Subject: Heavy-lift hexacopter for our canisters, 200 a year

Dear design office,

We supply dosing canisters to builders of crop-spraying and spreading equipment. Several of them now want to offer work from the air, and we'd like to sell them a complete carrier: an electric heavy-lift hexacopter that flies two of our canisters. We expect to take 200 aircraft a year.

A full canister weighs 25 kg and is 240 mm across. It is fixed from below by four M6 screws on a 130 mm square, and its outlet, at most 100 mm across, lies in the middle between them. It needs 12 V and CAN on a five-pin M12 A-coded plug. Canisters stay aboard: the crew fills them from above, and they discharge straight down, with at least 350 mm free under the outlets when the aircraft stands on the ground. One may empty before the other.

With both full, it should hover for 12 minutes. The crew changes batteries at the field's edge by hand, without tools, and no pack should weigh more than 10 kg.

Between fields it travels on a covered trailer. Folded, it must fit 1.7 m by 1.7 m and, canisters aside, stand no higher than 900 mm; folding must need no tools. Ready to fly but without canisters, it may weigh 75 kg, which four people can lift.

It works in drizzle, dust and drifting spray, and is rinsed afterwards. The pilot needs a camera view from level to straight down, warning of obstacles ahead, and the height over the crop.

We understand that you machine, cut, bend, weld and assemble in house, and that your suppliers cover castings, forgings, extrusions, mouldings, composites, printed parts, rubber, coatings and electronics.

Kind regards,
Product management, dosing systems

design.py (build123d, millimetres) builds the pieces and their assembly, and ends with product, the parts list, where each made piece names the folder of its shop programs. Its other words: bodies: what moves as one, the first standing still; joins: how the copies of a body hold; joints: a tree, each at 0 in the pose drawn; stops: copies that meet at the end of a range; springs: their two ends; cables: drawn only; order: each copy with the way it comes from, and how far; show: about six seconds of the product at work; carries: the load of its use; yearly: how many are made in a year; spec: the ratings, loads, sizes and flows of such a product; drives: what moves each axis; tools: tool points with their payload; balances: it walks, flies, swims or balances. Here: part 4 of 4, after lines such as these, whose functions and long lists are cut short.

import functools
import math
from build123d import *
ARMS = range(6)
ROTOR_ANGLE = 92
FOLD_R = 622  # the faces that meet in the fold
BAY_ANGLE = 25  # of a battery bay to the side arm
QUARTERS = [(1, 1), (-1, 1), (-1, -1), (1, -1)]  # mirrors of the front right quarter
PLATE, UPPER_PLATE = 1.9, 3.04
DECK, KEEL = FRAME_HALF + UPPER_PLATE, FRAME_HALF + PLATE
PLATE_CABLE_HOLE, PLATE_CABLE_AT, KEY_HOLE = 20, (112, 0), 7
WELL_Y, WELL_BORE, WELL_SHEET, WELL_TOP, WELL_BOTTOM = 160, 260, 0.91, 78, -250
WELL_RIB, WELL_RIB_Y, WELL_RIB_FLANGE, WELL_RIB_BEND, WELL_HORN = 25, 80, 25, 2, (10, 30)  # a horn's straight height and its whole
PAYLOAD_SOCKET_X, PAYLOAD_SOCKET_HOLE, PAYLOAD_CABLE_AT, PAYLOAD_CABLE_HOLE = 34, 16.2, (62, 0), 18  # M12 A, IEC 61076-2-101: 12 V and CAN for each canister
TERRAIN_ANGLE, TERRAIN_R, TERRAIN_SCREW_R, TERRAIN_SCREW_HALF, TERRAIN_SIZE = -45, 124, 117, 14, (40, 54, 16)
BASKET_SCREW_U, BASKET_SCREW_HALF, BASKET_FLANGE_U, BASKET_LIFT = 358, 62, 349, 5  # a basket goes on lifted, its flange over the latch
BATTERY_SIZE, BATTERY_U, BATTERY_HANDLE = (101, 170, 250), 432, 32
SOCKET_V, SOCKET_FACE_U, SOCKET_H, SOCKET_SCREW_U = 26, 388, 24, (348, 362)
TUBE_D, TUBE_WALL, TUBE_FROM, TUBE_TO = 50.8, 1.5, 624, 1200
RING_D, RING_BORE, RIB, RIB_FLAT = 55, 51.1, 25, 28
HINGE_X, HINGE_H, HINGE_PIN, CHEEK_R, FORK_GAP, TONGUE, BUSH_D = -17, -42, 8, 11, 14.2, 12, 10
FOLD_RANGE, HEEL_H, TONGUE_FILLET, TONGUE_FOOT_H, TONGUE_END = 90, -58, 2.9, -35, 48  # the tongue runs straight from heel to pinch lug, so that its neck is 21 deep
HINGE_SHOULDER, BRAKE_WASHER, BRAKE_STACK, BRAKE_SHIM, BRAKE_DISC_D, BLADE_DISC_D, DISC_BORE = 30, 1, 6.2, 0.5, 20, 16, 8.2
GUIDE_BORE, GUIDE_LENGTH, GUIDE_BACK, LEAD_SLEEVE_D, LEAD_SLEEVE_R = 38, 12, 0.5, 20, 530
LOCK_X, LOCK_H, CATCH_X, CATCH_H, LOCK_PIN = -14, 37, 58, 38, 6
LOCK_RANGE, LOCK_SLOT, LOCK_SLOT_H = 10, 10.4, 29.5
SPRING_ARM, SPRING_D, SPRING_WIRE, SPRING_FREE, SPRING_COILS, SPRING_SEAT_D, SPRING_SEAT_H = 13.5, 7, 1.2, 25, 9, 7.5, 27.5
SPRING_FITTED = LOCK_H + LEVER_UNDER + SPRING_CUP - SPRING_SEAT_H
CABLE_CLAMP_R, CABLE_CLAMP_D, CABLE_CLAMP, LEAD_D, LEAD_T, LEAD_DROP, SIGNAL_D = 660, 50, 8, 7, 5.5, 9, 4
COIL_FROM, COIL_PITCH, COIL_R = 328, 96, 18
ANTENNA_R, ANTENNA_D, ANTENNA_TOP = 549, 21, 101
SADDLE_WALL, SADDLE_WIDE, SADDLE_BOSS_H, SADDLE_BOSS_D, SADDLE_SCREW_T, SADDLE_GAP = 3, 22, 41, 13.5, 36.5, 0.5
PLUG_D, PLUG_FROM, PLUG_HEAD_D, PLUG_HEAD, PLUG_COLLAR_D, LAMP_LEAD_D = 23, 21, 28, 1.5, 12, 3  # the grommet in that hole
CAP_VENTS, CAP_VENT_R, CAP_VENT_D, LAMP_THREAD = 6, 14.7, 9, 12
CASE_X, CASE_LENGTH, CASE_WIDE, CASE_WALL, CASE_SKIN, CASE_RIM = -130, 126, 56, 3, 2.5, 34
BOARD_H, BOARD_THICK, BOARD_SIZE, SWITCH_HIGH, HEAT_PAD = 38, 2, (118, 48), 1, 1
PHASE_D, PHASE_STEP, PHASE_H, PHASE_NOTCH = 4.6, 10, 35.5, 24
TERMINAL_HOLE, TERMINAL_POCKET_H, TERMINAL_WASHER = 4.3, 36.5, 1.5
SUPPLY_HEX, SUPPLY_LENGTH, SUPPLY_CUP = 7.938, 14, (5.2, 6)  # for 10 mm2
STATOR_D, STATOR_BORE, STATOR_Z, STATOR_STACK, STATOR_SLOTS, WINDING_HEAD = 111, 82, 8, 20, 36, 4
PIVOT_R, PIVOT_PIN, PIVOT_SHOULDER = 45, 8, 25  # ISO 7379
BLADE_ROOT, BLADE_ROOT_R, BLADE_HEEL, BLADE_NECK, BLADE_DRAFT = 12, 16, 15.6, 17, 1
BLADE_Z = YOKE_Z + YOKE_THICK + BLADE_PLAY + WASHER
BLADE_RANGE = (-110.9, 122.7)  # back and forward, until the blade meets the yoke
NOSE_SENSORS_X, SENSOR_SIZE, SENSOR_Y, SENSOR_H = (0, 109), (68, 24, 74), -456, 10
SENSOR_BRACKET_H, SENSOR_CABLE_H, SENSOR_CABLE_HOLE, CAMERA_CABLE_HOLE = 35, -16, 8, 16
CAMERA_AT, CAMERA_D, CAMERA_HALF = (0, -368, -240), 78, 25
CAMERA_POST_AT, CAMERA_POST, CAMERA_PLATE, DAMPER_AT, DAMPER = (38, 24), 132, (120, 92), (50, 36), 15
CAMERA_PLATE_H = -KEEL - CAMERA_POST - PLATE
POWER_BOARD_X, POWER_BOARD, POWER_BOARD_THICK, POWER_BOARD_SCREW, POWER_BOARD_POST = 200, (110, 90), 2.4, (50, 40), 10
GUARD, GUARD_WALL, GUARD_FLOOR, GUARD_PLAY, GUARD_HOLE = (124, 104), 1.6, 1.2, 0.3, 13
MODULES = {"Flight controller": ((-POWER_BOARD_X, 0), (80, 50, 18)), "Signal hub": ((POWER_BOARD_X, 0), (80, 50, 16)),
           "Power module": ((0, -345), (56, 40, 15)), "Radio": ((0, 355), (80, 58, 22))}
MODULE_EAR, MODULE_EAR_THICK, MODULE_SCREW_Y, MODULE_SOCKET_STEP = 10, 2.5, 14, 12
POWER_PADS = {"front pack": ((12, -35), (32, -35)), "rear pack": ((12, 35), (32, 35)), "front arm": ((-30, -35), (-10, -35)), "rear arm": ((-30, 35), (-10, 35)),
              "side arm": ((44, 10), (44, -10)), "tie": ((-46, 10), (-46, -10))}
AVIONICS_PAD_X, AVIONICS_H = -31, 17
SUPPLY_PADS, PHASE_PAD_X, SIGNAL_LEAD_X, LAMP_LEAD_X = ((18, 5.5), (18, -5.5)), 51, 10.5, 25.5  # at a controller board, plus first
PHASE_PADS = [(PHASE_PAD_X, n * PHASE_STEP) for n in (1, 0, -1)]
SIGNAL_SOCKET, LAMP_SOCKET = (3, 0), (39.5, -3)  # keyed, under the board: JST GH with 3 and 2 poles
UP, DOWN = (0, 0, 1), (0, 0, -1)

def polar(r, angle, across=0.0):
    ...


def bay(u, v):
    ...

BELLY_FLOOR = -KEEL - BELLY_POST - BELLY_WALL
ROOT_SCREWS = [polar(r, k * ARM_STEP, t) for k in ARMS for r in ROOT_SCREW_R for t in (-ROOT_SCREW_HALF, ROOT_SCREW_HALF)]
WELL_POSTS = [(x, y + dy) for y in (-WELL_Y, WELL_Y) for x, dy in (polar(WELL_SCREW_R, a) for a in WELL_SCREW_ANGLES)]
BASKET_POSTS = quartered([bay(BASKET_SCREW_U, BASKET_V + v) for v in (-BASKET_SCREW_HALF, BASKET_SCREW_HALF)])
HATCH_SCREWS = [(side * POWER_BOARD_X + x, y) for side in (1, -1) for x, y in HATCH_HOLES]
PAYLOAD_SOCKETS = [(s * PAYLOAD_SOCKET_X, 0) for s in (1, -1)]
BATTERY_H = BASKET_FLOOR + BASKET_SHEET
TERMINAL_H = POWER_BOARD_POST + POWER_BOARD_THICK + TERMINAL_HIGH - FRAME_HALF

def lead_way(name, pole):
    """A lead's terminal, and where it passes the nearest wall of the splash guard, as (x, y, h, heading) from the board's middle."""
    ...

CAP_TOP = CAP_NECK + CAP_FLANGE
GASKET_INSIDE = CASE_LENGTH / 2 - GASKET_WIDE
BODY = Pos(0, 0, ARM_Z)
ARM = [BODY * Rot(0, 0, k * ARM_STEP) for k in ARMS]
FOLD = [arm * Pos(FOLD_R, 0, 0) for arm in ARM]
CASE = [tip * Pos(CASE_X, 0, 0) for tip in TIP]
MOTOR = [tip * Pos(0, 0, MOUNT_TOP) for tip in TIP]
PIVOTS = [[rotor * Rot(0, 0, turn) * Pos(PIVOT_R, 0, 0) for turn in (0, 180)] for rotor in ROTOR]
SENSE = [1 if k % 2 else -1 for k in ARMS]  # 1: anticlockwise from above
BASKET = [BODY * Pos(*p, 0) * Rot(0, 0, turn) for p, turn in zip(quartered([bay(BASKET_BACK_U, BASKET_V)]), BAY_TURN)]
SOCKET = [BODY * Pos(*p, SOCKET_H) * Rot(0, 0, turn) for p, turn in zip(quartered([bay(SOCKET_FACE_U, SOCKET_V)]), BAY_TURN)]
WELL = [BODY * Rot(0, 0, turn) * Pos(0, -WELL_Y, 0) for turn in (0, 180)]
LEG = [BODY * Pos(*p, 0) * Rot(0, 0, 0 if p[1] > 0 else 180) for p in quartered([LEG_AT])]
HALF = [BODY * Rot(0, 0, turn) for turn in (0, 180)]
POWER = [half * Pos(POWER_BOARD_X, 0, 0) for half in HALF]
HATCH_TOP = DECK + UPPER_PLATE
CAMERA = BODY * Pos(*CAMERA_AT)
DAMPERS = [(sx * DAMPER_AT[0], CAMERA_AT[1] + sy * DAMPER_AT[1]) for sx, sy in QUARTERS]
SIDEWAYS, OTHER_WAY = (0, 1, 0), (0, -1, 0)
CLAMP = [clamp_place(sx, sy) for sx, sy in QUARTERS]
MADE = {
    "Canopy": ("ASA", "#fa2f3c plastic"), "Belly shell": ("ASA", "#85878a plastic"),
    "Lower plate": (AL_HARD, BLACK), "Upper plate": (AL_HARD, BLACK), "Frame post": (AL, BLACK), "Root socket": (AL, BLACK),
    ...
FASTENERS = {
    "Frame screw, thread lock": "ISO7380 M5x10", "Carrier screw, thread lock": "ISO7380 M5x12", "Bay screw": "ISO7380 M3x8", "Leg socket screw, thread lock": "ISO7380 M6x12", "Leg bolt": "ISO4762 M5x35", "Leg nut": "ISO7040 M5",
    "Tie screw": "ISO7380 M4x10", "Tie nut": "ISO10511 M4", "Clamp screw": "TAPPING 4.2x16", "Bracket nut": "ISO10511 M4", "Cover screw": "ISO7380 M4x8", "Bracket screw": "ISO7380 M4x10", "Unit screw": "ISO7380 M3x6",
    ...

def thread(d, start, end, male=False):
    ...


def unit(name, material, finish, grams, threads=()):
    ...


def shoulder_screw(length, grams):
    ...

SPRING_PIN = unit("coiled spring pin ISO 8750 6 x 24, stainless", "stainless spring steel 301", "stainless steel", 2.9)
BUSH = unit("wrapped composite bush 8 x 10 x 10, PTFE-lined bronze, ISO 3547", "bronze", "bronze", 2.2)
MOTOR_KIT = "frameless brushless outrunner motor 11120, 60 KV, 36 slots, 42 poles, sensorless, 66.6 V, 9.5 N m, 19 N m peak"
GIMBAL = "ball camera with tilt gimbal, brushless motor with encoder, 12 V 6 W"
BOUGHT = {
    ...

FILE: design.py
    "Camera damper": {**unit("gimbal damping ball 17 x 15 for 8 mm holes, hollow, silicone 30 Shore A, 0.75 N/mm, for 100 g", "silicone", "black rubber", 1.6), "flexible": True},
    "Camera yoke": unit(GIMBAL, "aluminium", "#3a3b3d paint", 150), "Camera ball": unit(GIMBAL, "aluminium", "#2b2c2e paint", 190),
    "Hinge pin": shoulder_screw(HINGE_SHOULDER, 19), "Blade pivot": shoulder_screw(PIVOT_SHOULDER, 17), "Hinge bush": BUSH, "Blade bush": BUSH,
    "Hinge spring": unit("disc spring stack DIN 2093 20 x 8.2 x 1, two packs of three, free 7.1, 3850 N at 6.2, stainless", "stainless spring steel 301", "stainless steel", 12.4),
    "Hinge shim": unit("shim ring 8 x 14 x 0.5, DIN 988, stainless", "stainless steel", "stainless steel", 0.4),
    "Friction washer": unit("friction washer 22 x 8.2 x 1, resin-bonded brake lining, friction 0.35", "phenolic laminate", "black plastic", 0.6),
    "Payload socket": unit("circular connector M12 A, 5 pins, panel, rear mount, potted lead, 60 V, 4 A, IP67", "brass", "nickel", 20, [thread(16, (0, 0, 0), (0, 0, 10), male=True)]),
    "Payload socket nut": unit("panel nut M16 x 1.5, 19 across flats, nickel-plated brass", "brass", "nickel", 2.8, [thread(16, (0, 0, 0), (0, 0, 3))]),
    "Latch insert": {"bought": "INSERT M3x6"}, "Antenna insert": {"bought": "INSERT M5x8"},
    "Arm lamp": unit("LED position lamp M12, 12 V 1 W, IP67", "PC", "#7d8084 plastic", 6, [thread(LAMP_THREAD, (0, 0, 0), (0, 0, -12), male=True)]),
    "Small grommet": {**unit("rubber grommet for a 16 mm hole, 16 x 12, 2 mm panel", "rubber", "black rubber", 1.44), "flexible": True},
    "Large grommet": {**unit("rubber grommet for a 20 mm hole, 20 x 15, 3 mm panel", "rubber", "black rubber", 2.17), "flexible": True},
    "Cover washer": unit("large washer ISO7093 M4, 12 x 1, stainless", "stainless steel", "stainless steel", 0.8),
    "Blade spring": unit("disc spring stack DIN 2093 C 16 x 8.2 x 0.4, two in series, free 1.8, 140 N at 1.2, stainless", "stainless spring steel 301", "stainless steel", 0.9),
    "Lever pin": SPRING_PIN, "Catch pin": SPRING_PIN,
    "Terminal screw": unit("socket screw M4 x 8 with captive spring washer, DIN 6900, stainless", "stainless steel", "stainless steel", 1.9, [thread(4, (0, 0, 0), (0, 0, TERMINAL_WASHER - 8), male=True)]),
    "Screw seal": unit("bonded seal M3, 3.6 x 7.5 x 1, stainless ring with EPDM lip", "stainless steel", "stainless steel", 0.2),
    "Controller vent": unit("self-adhesive vent 8 x 0.3, breathing membrane on a polyester ring, IP67", "PET", "white plastic", 0.02),
    "Heat pad": unit("self-adhesive insulating thermal pad 36 x 44 x 1, 6 W/mK", "silicone", "grey rubber", 5),
    "Motor stator": unit(MOTOR_KIT + ", wound stator", "electrical steel", "#3d4a44 paint", 350), "Motor windings": unit(MOTOR_KIT + ", wound stator", "copper", "copper", 250),
    "Motor magnet ring": unit(MOTOR_KIT + ", magnet ring", "neodymium", "nickel", 140),
    "Bearing outer ring": {"bought": "BEARING 6903"}, "Bearing inner ring": {"bought": "BEARING 6903"},
    "Circlip": unit("shaft circlip DIN 471 17 x 1, groove 16.2 x 1.1, stainless", "stainless steel", "stainless steel", 0.8),
}
PIECES = {**{name: {"folder": name.lower().replace(" ", "_"), "material": material, "finish": finish} for name, (material, finish) in MADE.items()},
          **{name: {"bought": size, "finish": "stainless steel"} for name, size in FASTENERS.items()}, **BOUGHT}


def named(piece, k=0, each_has=1):
    """The copies of a piece that belong to arm, bay or well k."""
    return [f"{piece}-{k * each_has + n + 1}" for n in range(each_has)]


def one(piece, k=0):
    return f"{piece}-{k + 1}"


def numbers(piece, first, count):
    return [f"{piece}-{first + n}" for n in range(count)]


def point(place, x=0, y=0, z=0):
    return [round(v, 3) for v in (place * Pos(x, y, z)).position]


def way(place, x=0, y=0, z=0):
    return [round(v, 5) for v in ((place * Pos(x, y, z)).position - place.position).normalized()]


def blade_name(k, j):
    return one("Propeller blade CCW" if SENSE[k] > 0 else "Propeller blade CW", k // 2 * 2 + j)


ON_ARM = {"Arm sleeve": 1, "Hinge bush": 1, "Friction washer": 2, "Catch pin": 1, "Sleeve dowel": 1, "Mount dowel": 1, "Sleeve pinch screw": 1, "Arm tube": 1, "Cable clamp": 1, "Motor mount": 1, "Mount pinch screw": 2, "End cap": 1, "End cap screw": 1,
          "Arm lamp": 1, "Controller gasket": 1, "Lead grommet": 1, "Controller board": 1, "Heat pad": 1, "Controller case": 1, "Controller screw": 4, "Motor base": 1, "Motor screw, thread lock": 4, "Motor stator": 1,
          "Screw seal": 4, "Controller vent": 1, "Supply terminal": 2, "Phase terminal": 3, "Terminal screw": 5, "Motor windings": 1, "Bearing outer ring": 2, "Outer spacer": 1, "Bearing cover": 1, "Bearing cover screw": 3}
ON_ROTOR = {"Rotor shaft": 1, "Bearing inner ring": 2, "Inner spacer": 1, "Circlip": 1, "Rotor bell": 1, "Rotor ring": 1, "Motor magnet ring": 1, "Hub yoke": 1, "Hub plate": 1, "Hub screw, thread lock": 4,
            "Blade pivot": 2, "Blade washer": 4, "Blade spring": 2}
BODIES, JOINTS, STOPS, JOINS, SPRINGS, DRIVES = {"frame": ["Lower plate-1"], "camera": ["Camera ball-1"]}, [], [], [], [], []
for k in ARMS:
    n = k + 1
    BODIES[f"arm {n}"] = [c for piece, count in ON_ARM.items() for c in named(piece, k, count)]
    BODIES[f"lever {n}"] = [one("Lock lever", k), one("Hook screw, thread lock", k)]
    BODIES[f"rotor {n}"] = [c for piece, count in ON_ROTOR.items() for c in named(piece, k, count)]
    JOINTS += [
        {"name": f"lock {n}", "type": "hinge", "on": "frame", "moves": f"lever {n}", "at": point(FOLD[k], LOCK_X, 0, LOCK_H), "axis": way(FOLD[k], y=-1), "range": [0, LOCK_RANGE]},
        {"name": f"fold {n}", "type": "hinge", "on": "frame", "moves": f"arm {n}", "at": point(FOLD[k], HINGE_X, 0, HINGE_H), "axis": way(FOLD[k], y=1), "range": [0, FOLD_RANGE],
         "after": {f"lock {n}": LOCK_RANGE}, "holds_by": [one("Hook screw, thread lock", k), one("Catch pin", k)]},
        {"name": f"rotor {n}", "type": "hinge", "on": f"arm {n}", "moves": f"rotor {n}", "at": point(MOTOR[k], z=STATOR_Z + STATOR_STACK / 2), "axis": [0, 0, 1]}]
    for j in (0, 1):
        blade_body = f"blade {n}{'ab'[j]}"
        BODIES[blade_body] = [blade_name(k, j), one("Blade bush", 2 * k + j)]
        JOINS.append([one("Blade bush", 2 * k + j), blade_name(k, j), "press"])
        JOINTS.append({"name": blade_body, "type": "hinge", "on": f"rotor {n}", "moves": blade_body, "at": point(PIVOTS[k][j], z=BLADE_Z + BLADE_ROOT / 2), "axis": [0, 0, SENSE[k]], "range": list(BLADE_RANGE),
                       "holds_by": [one("Blade washer", 4 * k + 2 * j), blade_name(k, j)]})
    STOPS += [{"joint": f"fold {n}", "at": angle, "between": [one("Arm sleeve", k), one("Root socket", k)]} for angle in (0, FOLD_RANGE)]
    STOPS += [{"joint": f"lock {n}", "at": angle, "between": [one("Lock lever", k), one("Root socket", k)]} for angle in (0, LOCK_RANGE)]
    SPRINGS.append({"copy": one("Lock spring", k), "from": ["frame", point(FOLD[k], LOCK_X - SPRING_ARM, 0, SPRING_SEAT_H)], "to": [f"lever {n}", point(FOLD[k], LOCK_X - SPRING_ARM, 0, SPRING_SEAT_H + SPRING_FITTED)]})
    DRIVES.append({"joint": f"rotor {n}", "by": [one("Motor stator", k), one("Motor magnet ring", k)], "rated": 9.5, "peak": 19, "speed": 18600})
    JOINS += [[one(a, k), one(b, k), how] for a, b, how in (
        ("Lever pin", "Root socket", "press"), ("Catch pin", "Arm sleeve", "press"), ("Cable clamp", "Arm tube", "press"), ("Lead grommet", "Motor mount", "press"),
        ("Hinge bush", "Arm sleeve", "press"), ("Sleeve dowel", "Arm sleeve", "press"), ("Mount dowel", "Motor mount", "press"),
        ("Arm tube", "Arm sleeve", "clamp"), ("Arm tube", "Arm sleeve", "glue"), ("Lead guide", "Root socket", "glue"), ("Arm tube", "Motor mount", "clamp"), ("Heat pad", "Controller case", "glue"), ("Controller vent", "Motor mount", "glue"),
        ("Motor stator", "Motor base", "glue"), ("Rotor shaft", "Rotor bell", "press"), ("Rotor ring", "Rotor bell", "glue"), ("Motor magnet ring", "Rotor ring", "glue"), ("Circlip", "Rotor shaft", "snap"))]
    JOINS += [[c, one(host, k), how] for piece, host, how in (("Friction washer", "Arm sleeve", "glue"), ("Bearing outer ring", "Motor base", "glue"), ("Bearing inner ring", "Rotor shaft", "press")) for c in named(piece, k, 2)]
JOINTS.append({"name": "camera tilt", "type": "hinge", "on": "frame", "moves": "camera", "at": point(CAMERA), "axis": [1, 0, 0], "range": [-15, 90]})
DRIVES.append({"joint": "camera tilt", "by": ["Camera yoke-1", "Camera ball-1"], "rated": 0.1, "peak": 0.3, "speed": 60})
JOINS += [["Small grommet-1", "Lower plate-1", "snap"], *[[c, "Upper plate-1", "snap"] for c in named("Large grommet", 0, 2)]]
JOINS += [[c, plate, "snap"] for c in named("Camera damper", 0, 4) for plate in ("Camera plate-1", "Camera yoke-1")]
# The wells and baskets are TIG welded. Epoxy fills the gap between an arm tube and its sleeve over their whole length, and the pinch screw backs it up.
for k in (0, 1):
    JOINS += [[one(piece, k), one("Well wall", k), how] for piece, how in (("Well flange", "weld"), ("Well floor", "weld"), ("Well seal", "glue"))]
    JOINS += [[c, one(host, k), "weld"] for c in named("Well rib", k, 2) for host in ("Well floor", "Well wall")]
    JOINS += [[c, one("Root socket", 3 * k), "clamp"] for c in named("Antenna saddle", k, 2)] + [[one("Antenna insert", k), one("Antenna saddle", 2 * k), "press"]]
for k, (sx, sy) in enumerate(QUARTERS):
    JOINS += [[one(a, k), one(b, k), how] for a, b, how in (("Basket wall", "Basket back", "weld"), ("Battery", "Battery latch", "snap"), ("Battery plug", "Battery socket", "press"))]
    JOINS += [[c, tube, "clamp"] for c in named("Brace clamp", k, 2) for tube in (one("Skid", sx < 0), one("Brace", sy < 0))]
    JOINS += [[c, one("Battery latch", k), "press"] for c in named("Latch insert", k, 2)]


def put(names, direction, travel):
    return {"put": [names] if isinstance(names, str) else names, "from": list(direction), "travel": travel}


def first(name):
    return {"put": [name]}


def group(name, steps, direction, travel):
    return [{"group": name, "steps": steps}, put("@" + name, direction, travel)]


def arm_steps(k):
    n, out, inward, left, right = k + 1, way(ARM[k], x=1), way(ARM[k], x=-1), way(ARM[k], y=1), way(ARM[k], y=-1)
    me = lambda piece: one(piece, k)
    bearings = list(zip(named("Bearing outer ring", k, 2), named("Bearing inner ring", k, 2)))
    washers = named("Friction washer", k, 2)
    bell = [first(me("Rotor bell")), put(me("Rotor shaft"), UP, 50), put(me("Rotor ring"), DOWN, 10), put(me("Motor magnet ring"), DOWN, 30)]
    motor = [first(me("Motor base")), put([me("Motor stator"), me("Motor windings")], UP, 40), put(list(bearings[1]), DOWN, 40), put([me("Outer spacer"), me("Inner spacer")], DOWN, 30), put(list(bearings[0]), DOWN, 20),
             *group(f"bell {n}", bell, UP, 40), put(me("Circlip"), DOWN, 10), put(me("Bearing cover"), DOWN, 10), put(named("Bearing cover screw", k, 3), DOWN, 10)]
    sleeve = [first(me("Arm sleeve")), put(me("Hinge bush"), left, 15), put(washers[0], right, 15), put(washers[1], left, 15), put(me("Catch pin"), left, 30)]
    pin = [first(me("Hinge pin")), put(me("Hinge spring"), right, 45), put(me("Hinge shim"), right, 40)]
    arm = [first(me("Arm tube")), put(me("Cable clamp"), inward, 45), *group(f"sleeve {n}", sleeve, inward, 80), put(me("Sleeve dowel"), UP, 15), put(me("Sleeve pinch screw"), left, 30),
           put(me("Motor mount"), out, 250), put(me("Mount dowel"), UP, 15), put(me("End cap"), out, 25), put(me("End cap screw"), left, 12), put(named("Mount pinch screw", k, 2), left, 25), put(me("Arm lamp"), out, 15),
           *group(f"motor {n}", motor, UP, 20), put(named("Motor screw, thread lock", k, 4), DOWN, 15), put(me("Controller gasket"), UP, 10), put(named("Phase terminal", k, 3), UP, 10),
           put(me("Controller vent"), UP, 10), put(me("Lead grommet"), UP, 15), put(named("Supply terminal", k, 2), UP, 20), put(me("Controller board"), UP, 10), put(named("Terminal screw", k, 5), UP, 12),
           *group(f"case {n}", [first(me("Controller case")), put(me("Heat pad"), DOWN, 15)], UP, 15), put(named("Screw seal", k, 4), UP, 15), put(named("Controller screw", k, 4), UP, 35)]
    return [put(me("Lead guide"), out, 20), *group(f"arm {n}", arm, out, 50), *group(f"hinge pin {n}", pin, left, 40), put(me("Hinge washer"), right, 15), put(me("Hinge nut"), right, 15),
            put(me("Lock spring"), UP, 25), put(me("Lock lever"), UP, 25), put(me("Lever pin"), left, 30), put(me("Hook screw, thread lock"), out, 12)]


def propeller_steps(k):
    washers = named("Blade washer", k, 4)
    blades = [step for j in (0, 1) for step in group(f"blade {k + 1}{'ab'[j]}", [first(blade_name(k, j)), put(one("Blade bush", 2 * k + j), DOWN, 15)], UP, 30)]
    steps = [first(one("Hub yoke", k)), put(named("Blade spring", k, 2), UP, 20), put(washers[0::2], UP, 20), *blades,
             put(washers[1::2], UP, 20), put(one("Hub plate", k), UP, 20), put(named("Blade pivot", k, 2), UP, 35)]
    return [*group(f"propeller {k + 1}", steps, UP, 20), put(named("Hub screw, thread lock", k, 4), UP, 40)]


ROOTS, POSTS = len(ROOT_SCREWS), len(WELL_POSTS + BASKET_POSTS)
ORDER = [first("Lower plate-1"), put("Small grommet-1", UP, 6), put(numbers("Short standoff", 3, 6), DOWN, 10), put(numbers("Cover screw", 7, 6), UP, 12),
         put(named("Root socket", 0, 6) + named("Frame post", 0, POSTS), UP, 20), put(numbers("Frame screw, thread lock", 1, ROOTS + POSTS), DOWN, 15),
         put(named("Leg socket", 0, 4), UP, 60),
         *[step for k in range(4) for step in group(f"latch {k + 1}", [first(one("Battery latch", k)), put(named("Latch insert", k, 2), DOWN, 10)], UP, 10)], put(numbers("Bay screw", 1, 8), DOWN, 12),
         put(named("Board standoff", 0, 8), UP, 10), put(numbers("Unit screw", 1, 8), DOWN, 10), put(named("Splash guard", 0, 2), UP, 15),
         put(named("Distribution board", 0, 2), UP, 70), put(numbers("Unit screw", 9, 8), UP, 10),
         put(named("Camera post", 0, 4), DOWN, 10), put(numbers("Camera post screw, thread lock", 1, 4), UP, 15)]
for k, sensor in enumerate(("Obstacle radar-1", "Range finder-1")):
    ORDER += group(f"nose sensor {k + 1}", [first(one("Sensor bracket", k)), put(sensor, OTHER_WAY, 10), put(numbers("Unit screw", 25 + 2 * k, 2), SIDEWAYS, 10)], UP, 10)
ORDER += [put(named("Bracket screw", 0, 4), DOWN, 15), put(named("Bracket nut", 0, 4), UP, 12),
          *group("upper deck", [first("Upper plate-1"), put(named("Large grommet", 0, 2), UP, 6), put(named("Long standoff", 0, 4) + named("Short standoff", 0, 2), UP, 10), put(numbers("Cover screw", 1, 6), DOWN, 12),
                                put(named("Battery socket", 0, 4), DOWN, 10), put(numbers("Bay screw", 9, 8), UP, 12)], UP, 40),
          put(numbers("Frame screw, thread lock", ROOTS + POSTS + 1, ROOTS), UP, 15), put(named("Leg socket screw, thread lock", 0, 4), UP, 15),
          put(["Power module-1", "Radio-1"], UP, 10), put(numbers("Unit screw", 21, 4), UP, 10),
          put("Belly shell-1", DOWN, 180), put(numbers("Cover washer", 1, 6), DOWN, 5), put(numbers("Cover screw", 13, 6), DOWN, 12)]
for k in (0, 1):
    floor = [first(one("Well floor", k)), *[put(c, UP, 25) for c in named("Well rib", k, 2)]]
    ORDER += group(f"well {k + 1}", [first(one("Well wall", k)), put(one("Well flange", k), UP, 60), *group(f"floor {k + 1}", floor, DOWN, 30), put(one("Well seal", k), UP, 10)], UP, 320)
for k in range(4):
    ORDER += [{"group": f"basket {k + 1}", "steps": [first(one("Basket back", k)), put(one("Basket wall", k), way(BASKET[k], x=1), 120)]},
              {"put": [f"@basket {k + 1}"], "path": [[0, 0, BASKET_LIFT], [round(50 * v, 3) for v in way(BASKET[k], x=1)]]}]
ORDER += [*group("well tie", [first("Well tie-1"), put(named("Payload socket", 0, 2), UP, 15), put(named("Payload socket nut", 0, 2), DOWN, 12)], DOWN, 20), put(named("Tie screw", 0, 4), UP, 15), put(named("Tie nut", 0, 4), DOWN, 10),
          put(named("Carrier screw, thread lock", 0, POSTS), UP, 15), put("Terrain radar-1", DOWN, 10), put(numbers("Unit screw", 29, 2), UP, 10),
          put("Camera plate-1", DOWN, 10), put(numbers("Camera post screw, thread lock", 5, 4), DOWN, 15), put(named("Camera damper", 0, 4), DOWN, 10),
          put(["Camera yoke-1", "Camera ball-1"], DOWN, 20), put(named("Skid", 0, 2), DOWN, 110)]
for k in range(4):
    ORDER += [put(one("Leg bolt", k), way(LEG[k], y=1), 38), put(one("Leg nut", k), way(LEG[k], y=-1), 12)]
ORDER += [put("Brace-1", OTHER_WAY, 60), put("Brace-2", SIDEWAYS, 60)]
for k, clamp in enumerate(CLAMP):
    halves, front, back = named("Brace clamp", k, 2), way(clamp, z=1), way(clamp, z=-1)
    ORDER += [put(halves[0], front, 20), put(halves[1], back, 20), put(named("Clamp screw", 2 * k, 2), front, 20), put(named("Clamp screw", 2 * k + 1, 2), back, 20)]
for k in ARMS:
    ORDER += arm_steps(k)
# The arms' leads are lugged and screwed down through the open windows; the hatches go on after them.
for k, name, screw in ((0, "Signal hub-1", 19), (1, "Flight controller-1", 17)):
    ORDER += group(f"hatch {k + 1}", [first(one("Hatch", k)), put(name, UP, 10), put(numbers("Unit screw", screw, 2), UP, 10)], UP, 20)
ORDER += [put(named("Hatch screw", 0, len(HATCH_SCREWS)), UP, 12)]
ORDER += [put(["Antenna saddle-1", "Antenna saddle-3"], UP, 40), put(["Antenna saddle-2", "Antenna saddle-4"], DOWN, 40), put(["Clamp screw-17", "Clamp screw-19"], UP, 20),
          put(["Clamp screw-18", "Clamp screw-20"], DOWN, 20), put(named("Antenna insert", 0, 2), UP, 10), put(named("Antenna", 0, 2), UP, 15), put("Canopy-1", UP, 120),
          put(numbers("Cover washer", 7, 6), UP, 70), put(numbers("Cover screw", 19, 6), UP, 70)]
for k in ARMS:
    ORDER += propeller_steps(k)
ORDER += [put(named("Battery", 0, 4), UP, 280), *[put(one("Battery plug", k), way(SOCKET[k], x=1), 15) for k in range(4)]]

# Supply rails
#   66.6 V (75.6 V full), 220 A in hover and 600 A for seconds: four packs in parallel, each with its 150 A fuse, 16 mm2 leads and anti-spark plug. Pulling the plugs isolates the aircraft.
#   Two lacquered distribution boards, joined by a tie pair, take the packs' and the arms' leads on M6 screw terminals of 250 A.
#   Each arm: a 100 A fuse on the distribution board and a 10 mm2 pair (37 A in hover, 100 A for seconds) to its controller board,
#   which makes its own 12 V and 3.3 V, drives the three phases (55 A in hover, 119 A at most) and feeds the arm lamp.
#   Twice 5 V 3 A for the flight controller, 12 V 3 A for the radio and 12 V 3 A for the hub: each from a fused regulator of its own in the power module,
#   which is fed by a fused pair from an XT30 socket on each distribution board.
# Signals
#   Each controller has a lead of its own from the flight controller, and takes it through optocouplers; the motors have no brake and no encoder.
#   Radars, range finder and the two payload sockets (1 A each, for a canister's valve or gate): CAN and 12 V from the hub's fused ports.
#   Camera and its tilt motor: 12 V and video from the radio, which has its own lead to the flight controller.
#   Each rod antenna: one coax to the flight controller and one to the radio.
#   The motors are armed and stopped from the remote control; if the link is lost, the flight controller flies home and lands.
# Nothing is soldered on the aircraft. A controller board takes its signal and lamp leads on two keyed plugs, whose cores are 30 too long so that it can be lifted,
# and its supply and phases on five M4 screws from above. The supply terminals pass the rubber holes of cable clamp and grommet, so a lead is drawn in whole.
# Lugs and their boots, signal plugs and cable ties are not drawn, and a small pair or a bus is drawn as one cable
RED_LEAD, BLACK_LEAD = "#c0281e rubber", "black rubber"


def run(body, place, *stations):
    """Stations (x, y, z, heading) in the coordinates of a place."""
    return [[body, point(place, x, y, z), way(place, *heading)] for x, y, z, heading in stations]


def cable(d, finish, *runs):
    return {"d": d, "finish": finish, "through": [station for part in runs for station in part]}


AHEAD, BACK = (1, 0, 0), (-1, 0, 0)
SIGNAL_H, PORT_H, CROSS_H, CORES_H = DECK + 8, HATCH_TOP + 8, DECK + 28, BOARD_H - 3


def from_board(side, name, pole):
    return run("frame", POWER[side], *lead_way(name, pole))


def port(name, n, sy, inward=False):
    """Socket n, counted outward, in the front (sy = -1) or rear side of the flight controller or the signal hub."""
    (x, y), size = MODULES[name]
    return x + math.copysign(MODULE_SOCKET_STEP, x) * (n - 2.5), sy * size[1] / 2, PORT_H, (0, -sy if inward else sy, 0)


def through_arm(k, t, h, end):
    """From the root socket's mouth up into the controller's grommet. Two open coils in the socket hold 90 of slack, of which the fold takes 70."""
    start = 90 - 120 * t / LEAD_T
    coil = [(COIL_FROM + n * COIL_PITCH / 4, *polar(r, start + 90 * n), (COIL_PITCH / 2 / math.pi, *polar(0, start + 90 * n, r))) for n, r in enumerate([COIL_R / 2, *[COIL_R] * 7, COIL_R / 2])]
    return (run("frame", ARM[k], (COIL_FROM - 30, t, h, AHEAD), *coil, (LEAD_SLEEVE_R + 20, t, h - LEAD_DROP / 2, AHEAD), (FOLD_R - 12, t, h - LEAD_DROP / 2, AHEAD))
            + run(f"arm {k + 1}", ARM[k], (CABLE_CLAMP_R, t, h - LEAD_DROP, AHEAD), (990, t, h - 6, AHEAD)) + run(f"arm {k + 1}", CASE[k], (*end[:2], PLUG_FROM, UP), (*end, UP)))


CABLES = []
for pole, finish in enumerate((RED_LEAD, BLACK_LEAD)):
    s, terminal = 1 - 2 * pole, (*SUPPLY_PADS[pole], BOARD_H - SUPPLY_LENGTH)  # plus runs along the left of every arm
    for side, half in enumerate(HALF):
        CABLES.append(cable(LEAD_D, finish, from_board(side, "side arm", pole), through_arm(3 * side, s * LEAD_T, 0, terminal)))
        for name, sy, k in (("front", -1, (5 + 3 * side) % 6), ("rear", 1, 1 + 3 * side)):
            out = -sy * s
            CABLES.append(cable(LEAD_D, finish, from_board(side, name + " arm", pole), run("frame", half, (152 + out * 5, sy * 165, s * 6, (-0.2, sy, 0)), (139 + out * 5, sy * 226, 0, (0.2, sy, 0))),
                                through_arm(k, s * LEAD_T, 0, terminal)))
            end = (*(v * m for v, m in zip(bay(SOCKET_FACE_U - 48, SOCKET_V), (1, -sy))), SOCKET_H - 1.5 + s * 5)
            CABLES.append(cable(8.5, finish, from_board(side, name + " pack", pole), run("frame", half, (*end, (*polar(1, sy * BAY_ANGLE), 0)))))
    y = POWER_PADS["tie"][pole][1]
    far = [(a, b, c, tuple(-v for v in onward)) for a, b, c, onward in lead_way("tie", pole)[::-1]]
    CABLES.append(cable(LEAD_D, finish, from_board(0, "tie", pole), run("frame", BODY, (80, y, 10 * pole, BACK), (-80, -y, 10 * pole, BACK)), run("frame", POWER[1], *far)))
# Each motor's signal lead: from its socket on the flight controller, across the deck if its arm lies on the other side, then down through a window.
SIGNAL_PORTS = {0: (3, -1), 1: (1, 1), 2: (2, 1), 3: (5, 1), 4: (2, -1), 5: (1, -1)}
for k, (n, sy) in SIGNAL_PORTS.items():
    socket, sx = port("Flight controller", n, sy), 1 if k in (0, 1, 5) else -1
    start = [socket]
    if sx > 0:
        h = CROSS_H + 3 * (n - 1)
        start += [(socket[0] + 26, sy * 50, h - 8, (1, 0, 0.3)), (-70, sy * 14, h, (1, -sy * 0.3, 0)), (0, sy * 6, h, AHEAD), (70, sy * 14, h, (1, sy * 0.3, 0)), (140, sy * 54, h, (1, sy * 0.7, 0))]
    if k % 3:
        start += [(sx * 186, sy * 108, DECK + 3, (0, sy, -0.4)), (sx * 165, sy * 172, 18, (-sx * 0.3, sy, -0.1)), (sx * 140, sy * 228, 11, (sx * 0.2, sy, 0))]
    else:
        start += [(sx * 242, sy * 88, DECK + 14, (sx, sy * 0.5, -0.5)), (sx * 274, sy * 90, 30, (sx, -sy * 0.6, -0.7)), (sx * 280, sy * 24, 12, (0, -sy, -0.2))]
    CABLES.append(cable(SIGNAL_D, "#d8d8d8 rubber", run("frame", BODY, *start), through_arm(k, 0, LEAD_DROP, (SIGNAL_LEAD_X, 0, CORES_H))))
for k in ARMS:
    # A stiff braided sleeve, tied on at the cable clamp, holds the three leads together across the fold and pushes them back through the lead guide.
    CABLES.append(cable(LEAD_SLEEVE_D, "black cloth", run("frame", ARM[k], (LEAD_SLEEVE_R, 0, -3, AHEAD), (FOLD_R - 12, 0, -3, AHEAD)), run(f"arm {k + 1}", ARM[k], (CABLE_CLAMP_R - CABLE_CLAMP / 2, 0, 1.5 - LEAD_DROP, AHEAD))))
    CABLES += [cable(PHASE_D, BLACK_LEAD, run(f"arm {k + 1}", CASE[k], (GASKET_INSIDE, t, PHASE_H, AHEAD), (CASE_LENGTH / 2 + 1, t, PHASE_H, AHEAD), (-CASE_X - 53, t * 0.85, PHASE_H - 0.8, AHEAD))) for x, t in PHASE_PADS]
    (a, b), (c, e) = SIGNAL_SOCKET, LAMP_SOCKET
    for cores in ([(SIGNAL_LEAD_X, 0, (-0.3, 1)), (2, 11, (-1, 0.3)), (-14, 7, (0, -1)), (a - 3, b, (1, 0))], [(LAMP_LEAD_X, 0, (1, -0.6)), (30, -12, (0, -1)), (35, -21, (1, 0)), (c, e - 3, (0, 1))]):
        CABLES.append(cable(1.5, BLACK_LEAD, run(f"arm {k + 1}", CASE[k], *[(x, y, CORES_H, (*heading, 0)) for x, y, heading in cores])))
    CABLES.append(cable(LAMP_LEAD_D, BLACK_LEAD, run(f"arm {k + 1}", CASE[k], (LAMP_LEAD_X, 0, CORES_H, DOWN), (LAMP_LEAD_X, 0, PLUG_FROM, DOWN), (60, 0, 0, AHEAD)), run(f"arm {k + 1}", ARM[k], (TUBE_TO + CAP_TOP - 12, 0, 0, AHEAD))))
for k, (sx, sy) in enumerate(QUARTERS):
    for s in (1, -1):
        CABLES.append(cable(8.5, BLACK_LEAD, run("frame", SOCKET[k], (68 + s * 5, -sx * sy * 50, BATTERY_H + BATTERY_SIZE[2] - SOCKET_H, UP), (70 + s * 5, -sx * sy * 22, 42 + s * 6, (0, sx * sy, -0.1)),
                                                 (62 + s * 3, 0, 12 + s * 6, (-0.6, 0.1 * sx * sy, -0.8)), (22, 0, s * 6, BACK))))
from_antenna = lambda sx, sy: [(sx * (ANTENNA_R - ANTENNA_D / 2), sy * 1.5, SADDLE_BOSS_H + 4, (-sx, 0, 0)), *[(sx * r, sy * 1.5, RIB_FLAT + 1.5, (-sx, 0, 0)) for r in (514, 495)], (sx * 425, sy * 17, DECK + 3, (-sx, sy * 0.1, 0))]
round_well = lambda sx, sy, r, h=DECK + 4: [(sx * r * 0.75, sy * (WELL_Y + r * 0.66), h, (sx * 0.66, -sy * 0.75, 0)), (sx * r, sy * WELL_Y, h, (0, -sy, 0))]
flight, hub = (functools.partial(port, name, inward=True) for name in ("Flight controller", "Signal hub"))
CABLES += [cable(2.5, BLACK_LEAD, run("frame", BODY, *stations)) for stations in (
    [*from_antenna(1, -1), (300, -8, DECK + 20, (-1, 0.1, 0.2)), (200, 0, CROSS_H, BACK), (0, 0, CROSS_H, BACK), (-90, 10, CROSS_H - 12, (-1, 0.3, -0.1)), (-152, 43, PORT_H, BACK), flight(0, 1)],
    [*from_antenna(-1, -1), (-300, -30, DECK + 6, (1, -0.2, 0.1)), (-250, -45, PORT_H, AHEAD), flight(5, -1)],
    *[[*from_antenna(s, 1), (s * 330, 70, DECK + 8, (-s, 1, 0)), (s * 150, 300, DECK + 12, (-s * 0.6, 0.8, 0)), (s * 36 + 6, 412, DECK + 16, (-s, 0, 0)), (s * 6 + 6, 384, DECK + 11, OTHER_WAY)] for s in (1, -1)])]
CABLES += [
    *[cable(5, RED_LEAD, run("frame", BODY, (s * (POWER_BOARD_X + AVIONICS_PAD_X), 0, TERMINAL_H, UP), (s * (POWER_BOARD_X - GUARD[0] / 2), 0, AVIONICS_H, (-s, 0, 0.15)), (s * PLATE_CABLE_AT[0], 0, DECK, (-s * 0.4, -0.2, 1)),
                             (s * 114, -36, 54, (s * 0.4, -1, 0)), (s * 152, -WELL_Y, 50, OTHER_WAY), (s * 112, -268, 50, (-s * 0.66, -0.75, 0)), (s * 50, -306, SIGNAL_H + 6, (-s, -0.1, 0)), (s * 18, -325, SIGNAL_H, (-s * 0.3, -1, 0)))) for s in (1, -1)],
    cable(4, BLACK_LEAD, run("frame", BODY, (-6, -365, SIGNAL_H, OTHER_WAY), (-40, -385, SIGNAL_H, BACK), *round_well(-1, -1, 182, SIGNAL_H), (-262, -40, DECK + 18, (-0.1, 1, 0)), (-258, 50, DECK + 24, (0.3, 1, 0)), (-183, WELL_Y, DECK + 10, (0.3, 1, 0)),
                             (-126, 281, DECK + 6, (0.5, 0.8, 0)), (-50, 402, DECK + 8, AHEAD), (-12, 384, DECK + 11, (0.3, -1, 0)))),
    cable(4, BLACK_LEAD, run("frame", BODY, (-6, -325, SIGNAL_H, (-0.3, 1, 0)), (-45, -314, SIGNAL_H, BACK), *round_well(-1, -1, 168, SIGNAL_H), (-212, -85, PORT_H + 2, (-0.3, 1, 0)), flight(4, -1))),
    cable(4, BLACK_LEAD, run("frame", BODY, (6, -365, SIGNAL_H, OTHER_WAY), (40, -385, SIGNAL_H, AHEAD), *round_well(1, -1, 176, SIGNAL_H + 4), (180, -90, PORT_H + 6, SIDEWAYS), hub(1, -1))),
    cable(4, BLACK_LEAD, run("frame", BODY, port("Signal hub", 0, 1), (150, 43, PORT_H + 2, BACK), (80, 10, PORT_H + 6, (-1, -0.3, 0)), (0, 0, PORT_H + 8, BACK), (-80, -10, PORT_H + 12, (-1, -0.3, 0)),
                             (-150, -42, PORT_H + 4, (-1, 0, -0.2)), flight(0, -1))),

    cable(4, BLACK_LEAD, run("frame", BODY, (0, 326, DECK + 11, OTHER_WAY), (-24, 304, DECK + 20, (-1, -0.1, 0.1)), *round_well(-1, 1, 160, DECK + 20), (-210, 80, PORT_H + 4, (-0.4, -1, 0)), flight(4, 1))),
    *[cable(4, BLACK_LEAD, run("frame", BODY, (x, SENSOR_Y, SENSOR_CABLE_H, SIDEWAYS), (x, -425, SENSOR_CABLE_H, SIDEWAYS), (78 + x / 8, -372, 14, (0.2, 1, 0.7)), (98 + x / 8, -335, DECK + 10, (0.4, 1, 0.3)),
                               *round_well(1, -1, 184 + x / 18, DECK + 12), hub(2 + n, -1))) for n, x in enumerate(NOSE_SENSORS_X)],
    cable(4, BLACK_LEAD, run("frame", BODY, (-3, CAMERA_AT[1], CAMERA_PLATE_H - DAMPER, UP), (-3, CAMERA_AT[1], -25, UP), (-60, -358, 16, (-1, 0.3, 0.4)), (-100, -335, DECK + 10, (-0.6, 1, 0.3)),
                             *round_well(-1, -1, 188, DECK + 14), (-256, -40, DECK + 24, (-0.1, 1, 0)), (-252, 50, DECK + 30, (0.3, 1, 0)), (-175, WELL_Y, DECK + 16, (0.3, 1, 0)), (-120, 275, DECK + 10, (0.7, 0.7, 0)),
                             (-50, 310, SIGNAL_H, AHEAD), (-12, 326, DECK + 11, (0.3, 1, 0)))),
    *[cable(4, BLACK_LEAD, run("frame", BODY, (x, 0, WELL_BOTTOM + 13, UP), (40 - 8 * n, 4 - 8 * n, -110, (0.3, 0, 1)), (PAYLOAD_CABLE_AT[0], 2.5 - 5 * n, BELLY_FLOOR + 1, (1, 0, 1)), (88, 10 - 5 * n, -44, (1, 0.4, 0)),
                               (150, 50 - 6 * n, -44, (1, 1, 0)), (200 + 12 * n, 112, -35, (0.3, 1, 0.8)), (206 + 12 * n, 135, 4, UP), (198 + 12 * n, 98, PORT_H - 2, (-0.1, -1, 0.3)), hub(2 + n, 1)))
      for n, (x, y) in enumerate(PAYLOAD_SOCKETS)],
    # A safety cord through each damping ball catches the gimbal if the balls tear.
    *[cable(1.2, "black cloth", run("frame", BODY, *[(x + math.copysign(out, x), y, CAMERA_PLATE_H + h, heading) for out, h, heading in ((0, -DAMPER / 2, UP), (0, 4, UP), (13, 4, DOWN), (13, -DAMPER - 2, DOWN), (0, -DAMPER - 2, UP), (0, -DAMPER / 2 - 1, UP))]))
      for x, y in DAMPERS],
    cable(3, BLACK_LEAD, run("frame", BODY, (*[a + b for a, b in zip(polar(TERRAIN_R + 14, TERRAIN_ANGLE), (0, -WELL_Y))], WELL_BOTTOM, UP), (75, -278, -120, (-0.3, -0.3, 1)), (14, -356, -84, (-0.5, -0.7, 0.5)),
                             (4, CAMERA_AT[1], -54, UP), (4, CAMERA_AT[1], -25, UP), (55, -350, 18, (1, 0.3, 0.4)), (84, -322, DECK + 16, (0.7, 0.7, 0.3)), *round_well(1, -1, 166, DECK + 18), hub(0, -1))),
]

spin = lambda turns: {f"rotor {k + 1}": SENSE[k] * 360 * turns for k in ARMS}
every = lambda joint, value: {f"{joint} {k + 1}": value for k in ARMS}
stow = lambda share: {f"blade {k + 1}{side}": share * SENSE[k] * angle for k in ARMS for side, angle in (("a", 180 - ROTOR_ANGLE), ("b", -ROTOR_ANGLE))}
product = {
    "name": "Heavy-lift hexacopter drone",
    "yearly": 200,
    "pieces": PIECES,
    "bodies": BODIES,
    "joins": JOINS,
    "joints": JOINTS,
    "stops": STOPS,
    "springs": SPRINGS,
    "drives": DRIVES,
    "cables": CABLES,
    "order": ORDER,
    "balances": True,
    # The user's canisters are bolted onto the ribs of the wells; they are no part of the carrier.
    "tools": [{"on": one("Well rib", 2 * k + 1), "at": point(WELL[k], z=WELL_BOTTOM + PLATE + WELL_RIB), "payload_kg": 25} for k in (0, 1)],
    "carries": [{"on": named("Well rib", 0, 4), "newtons": 490}],
    "show": [{"move": {**every("lock", LOCK_RANGE), **stow(1)}, "seconds": 0.6}, {"move": every("fold", FOLD_RANGE), "seconds": 1}, {"move": every("fold", 0), "seconds": 1},
             {"move": {**every("lock", 0), **stow(0)}, "seconds": 0.6}, {"move": spin(1), "seconds": 0.8, "steady": True},
             {"move": {**spin(5), "camera tilt": 75}, "seconds": 1.4, "steady": True}, {"move": {**spin(9), "camera tilt": 0}, "seconds": 1.4, "steady": True}],
    "spec": {"grams": 58400, "size": [None, None, 790], "volts": 66.6, "watts": 15000, "run_hours": 0.2, "rpm": 2300, "use": "outdoor",
             "loads": [{"on": one("Motor mount", k), "newtons": 353, "way": [0, 0, 1], "at": point(MOTOR[k])} for k in (0, 5)]},
}
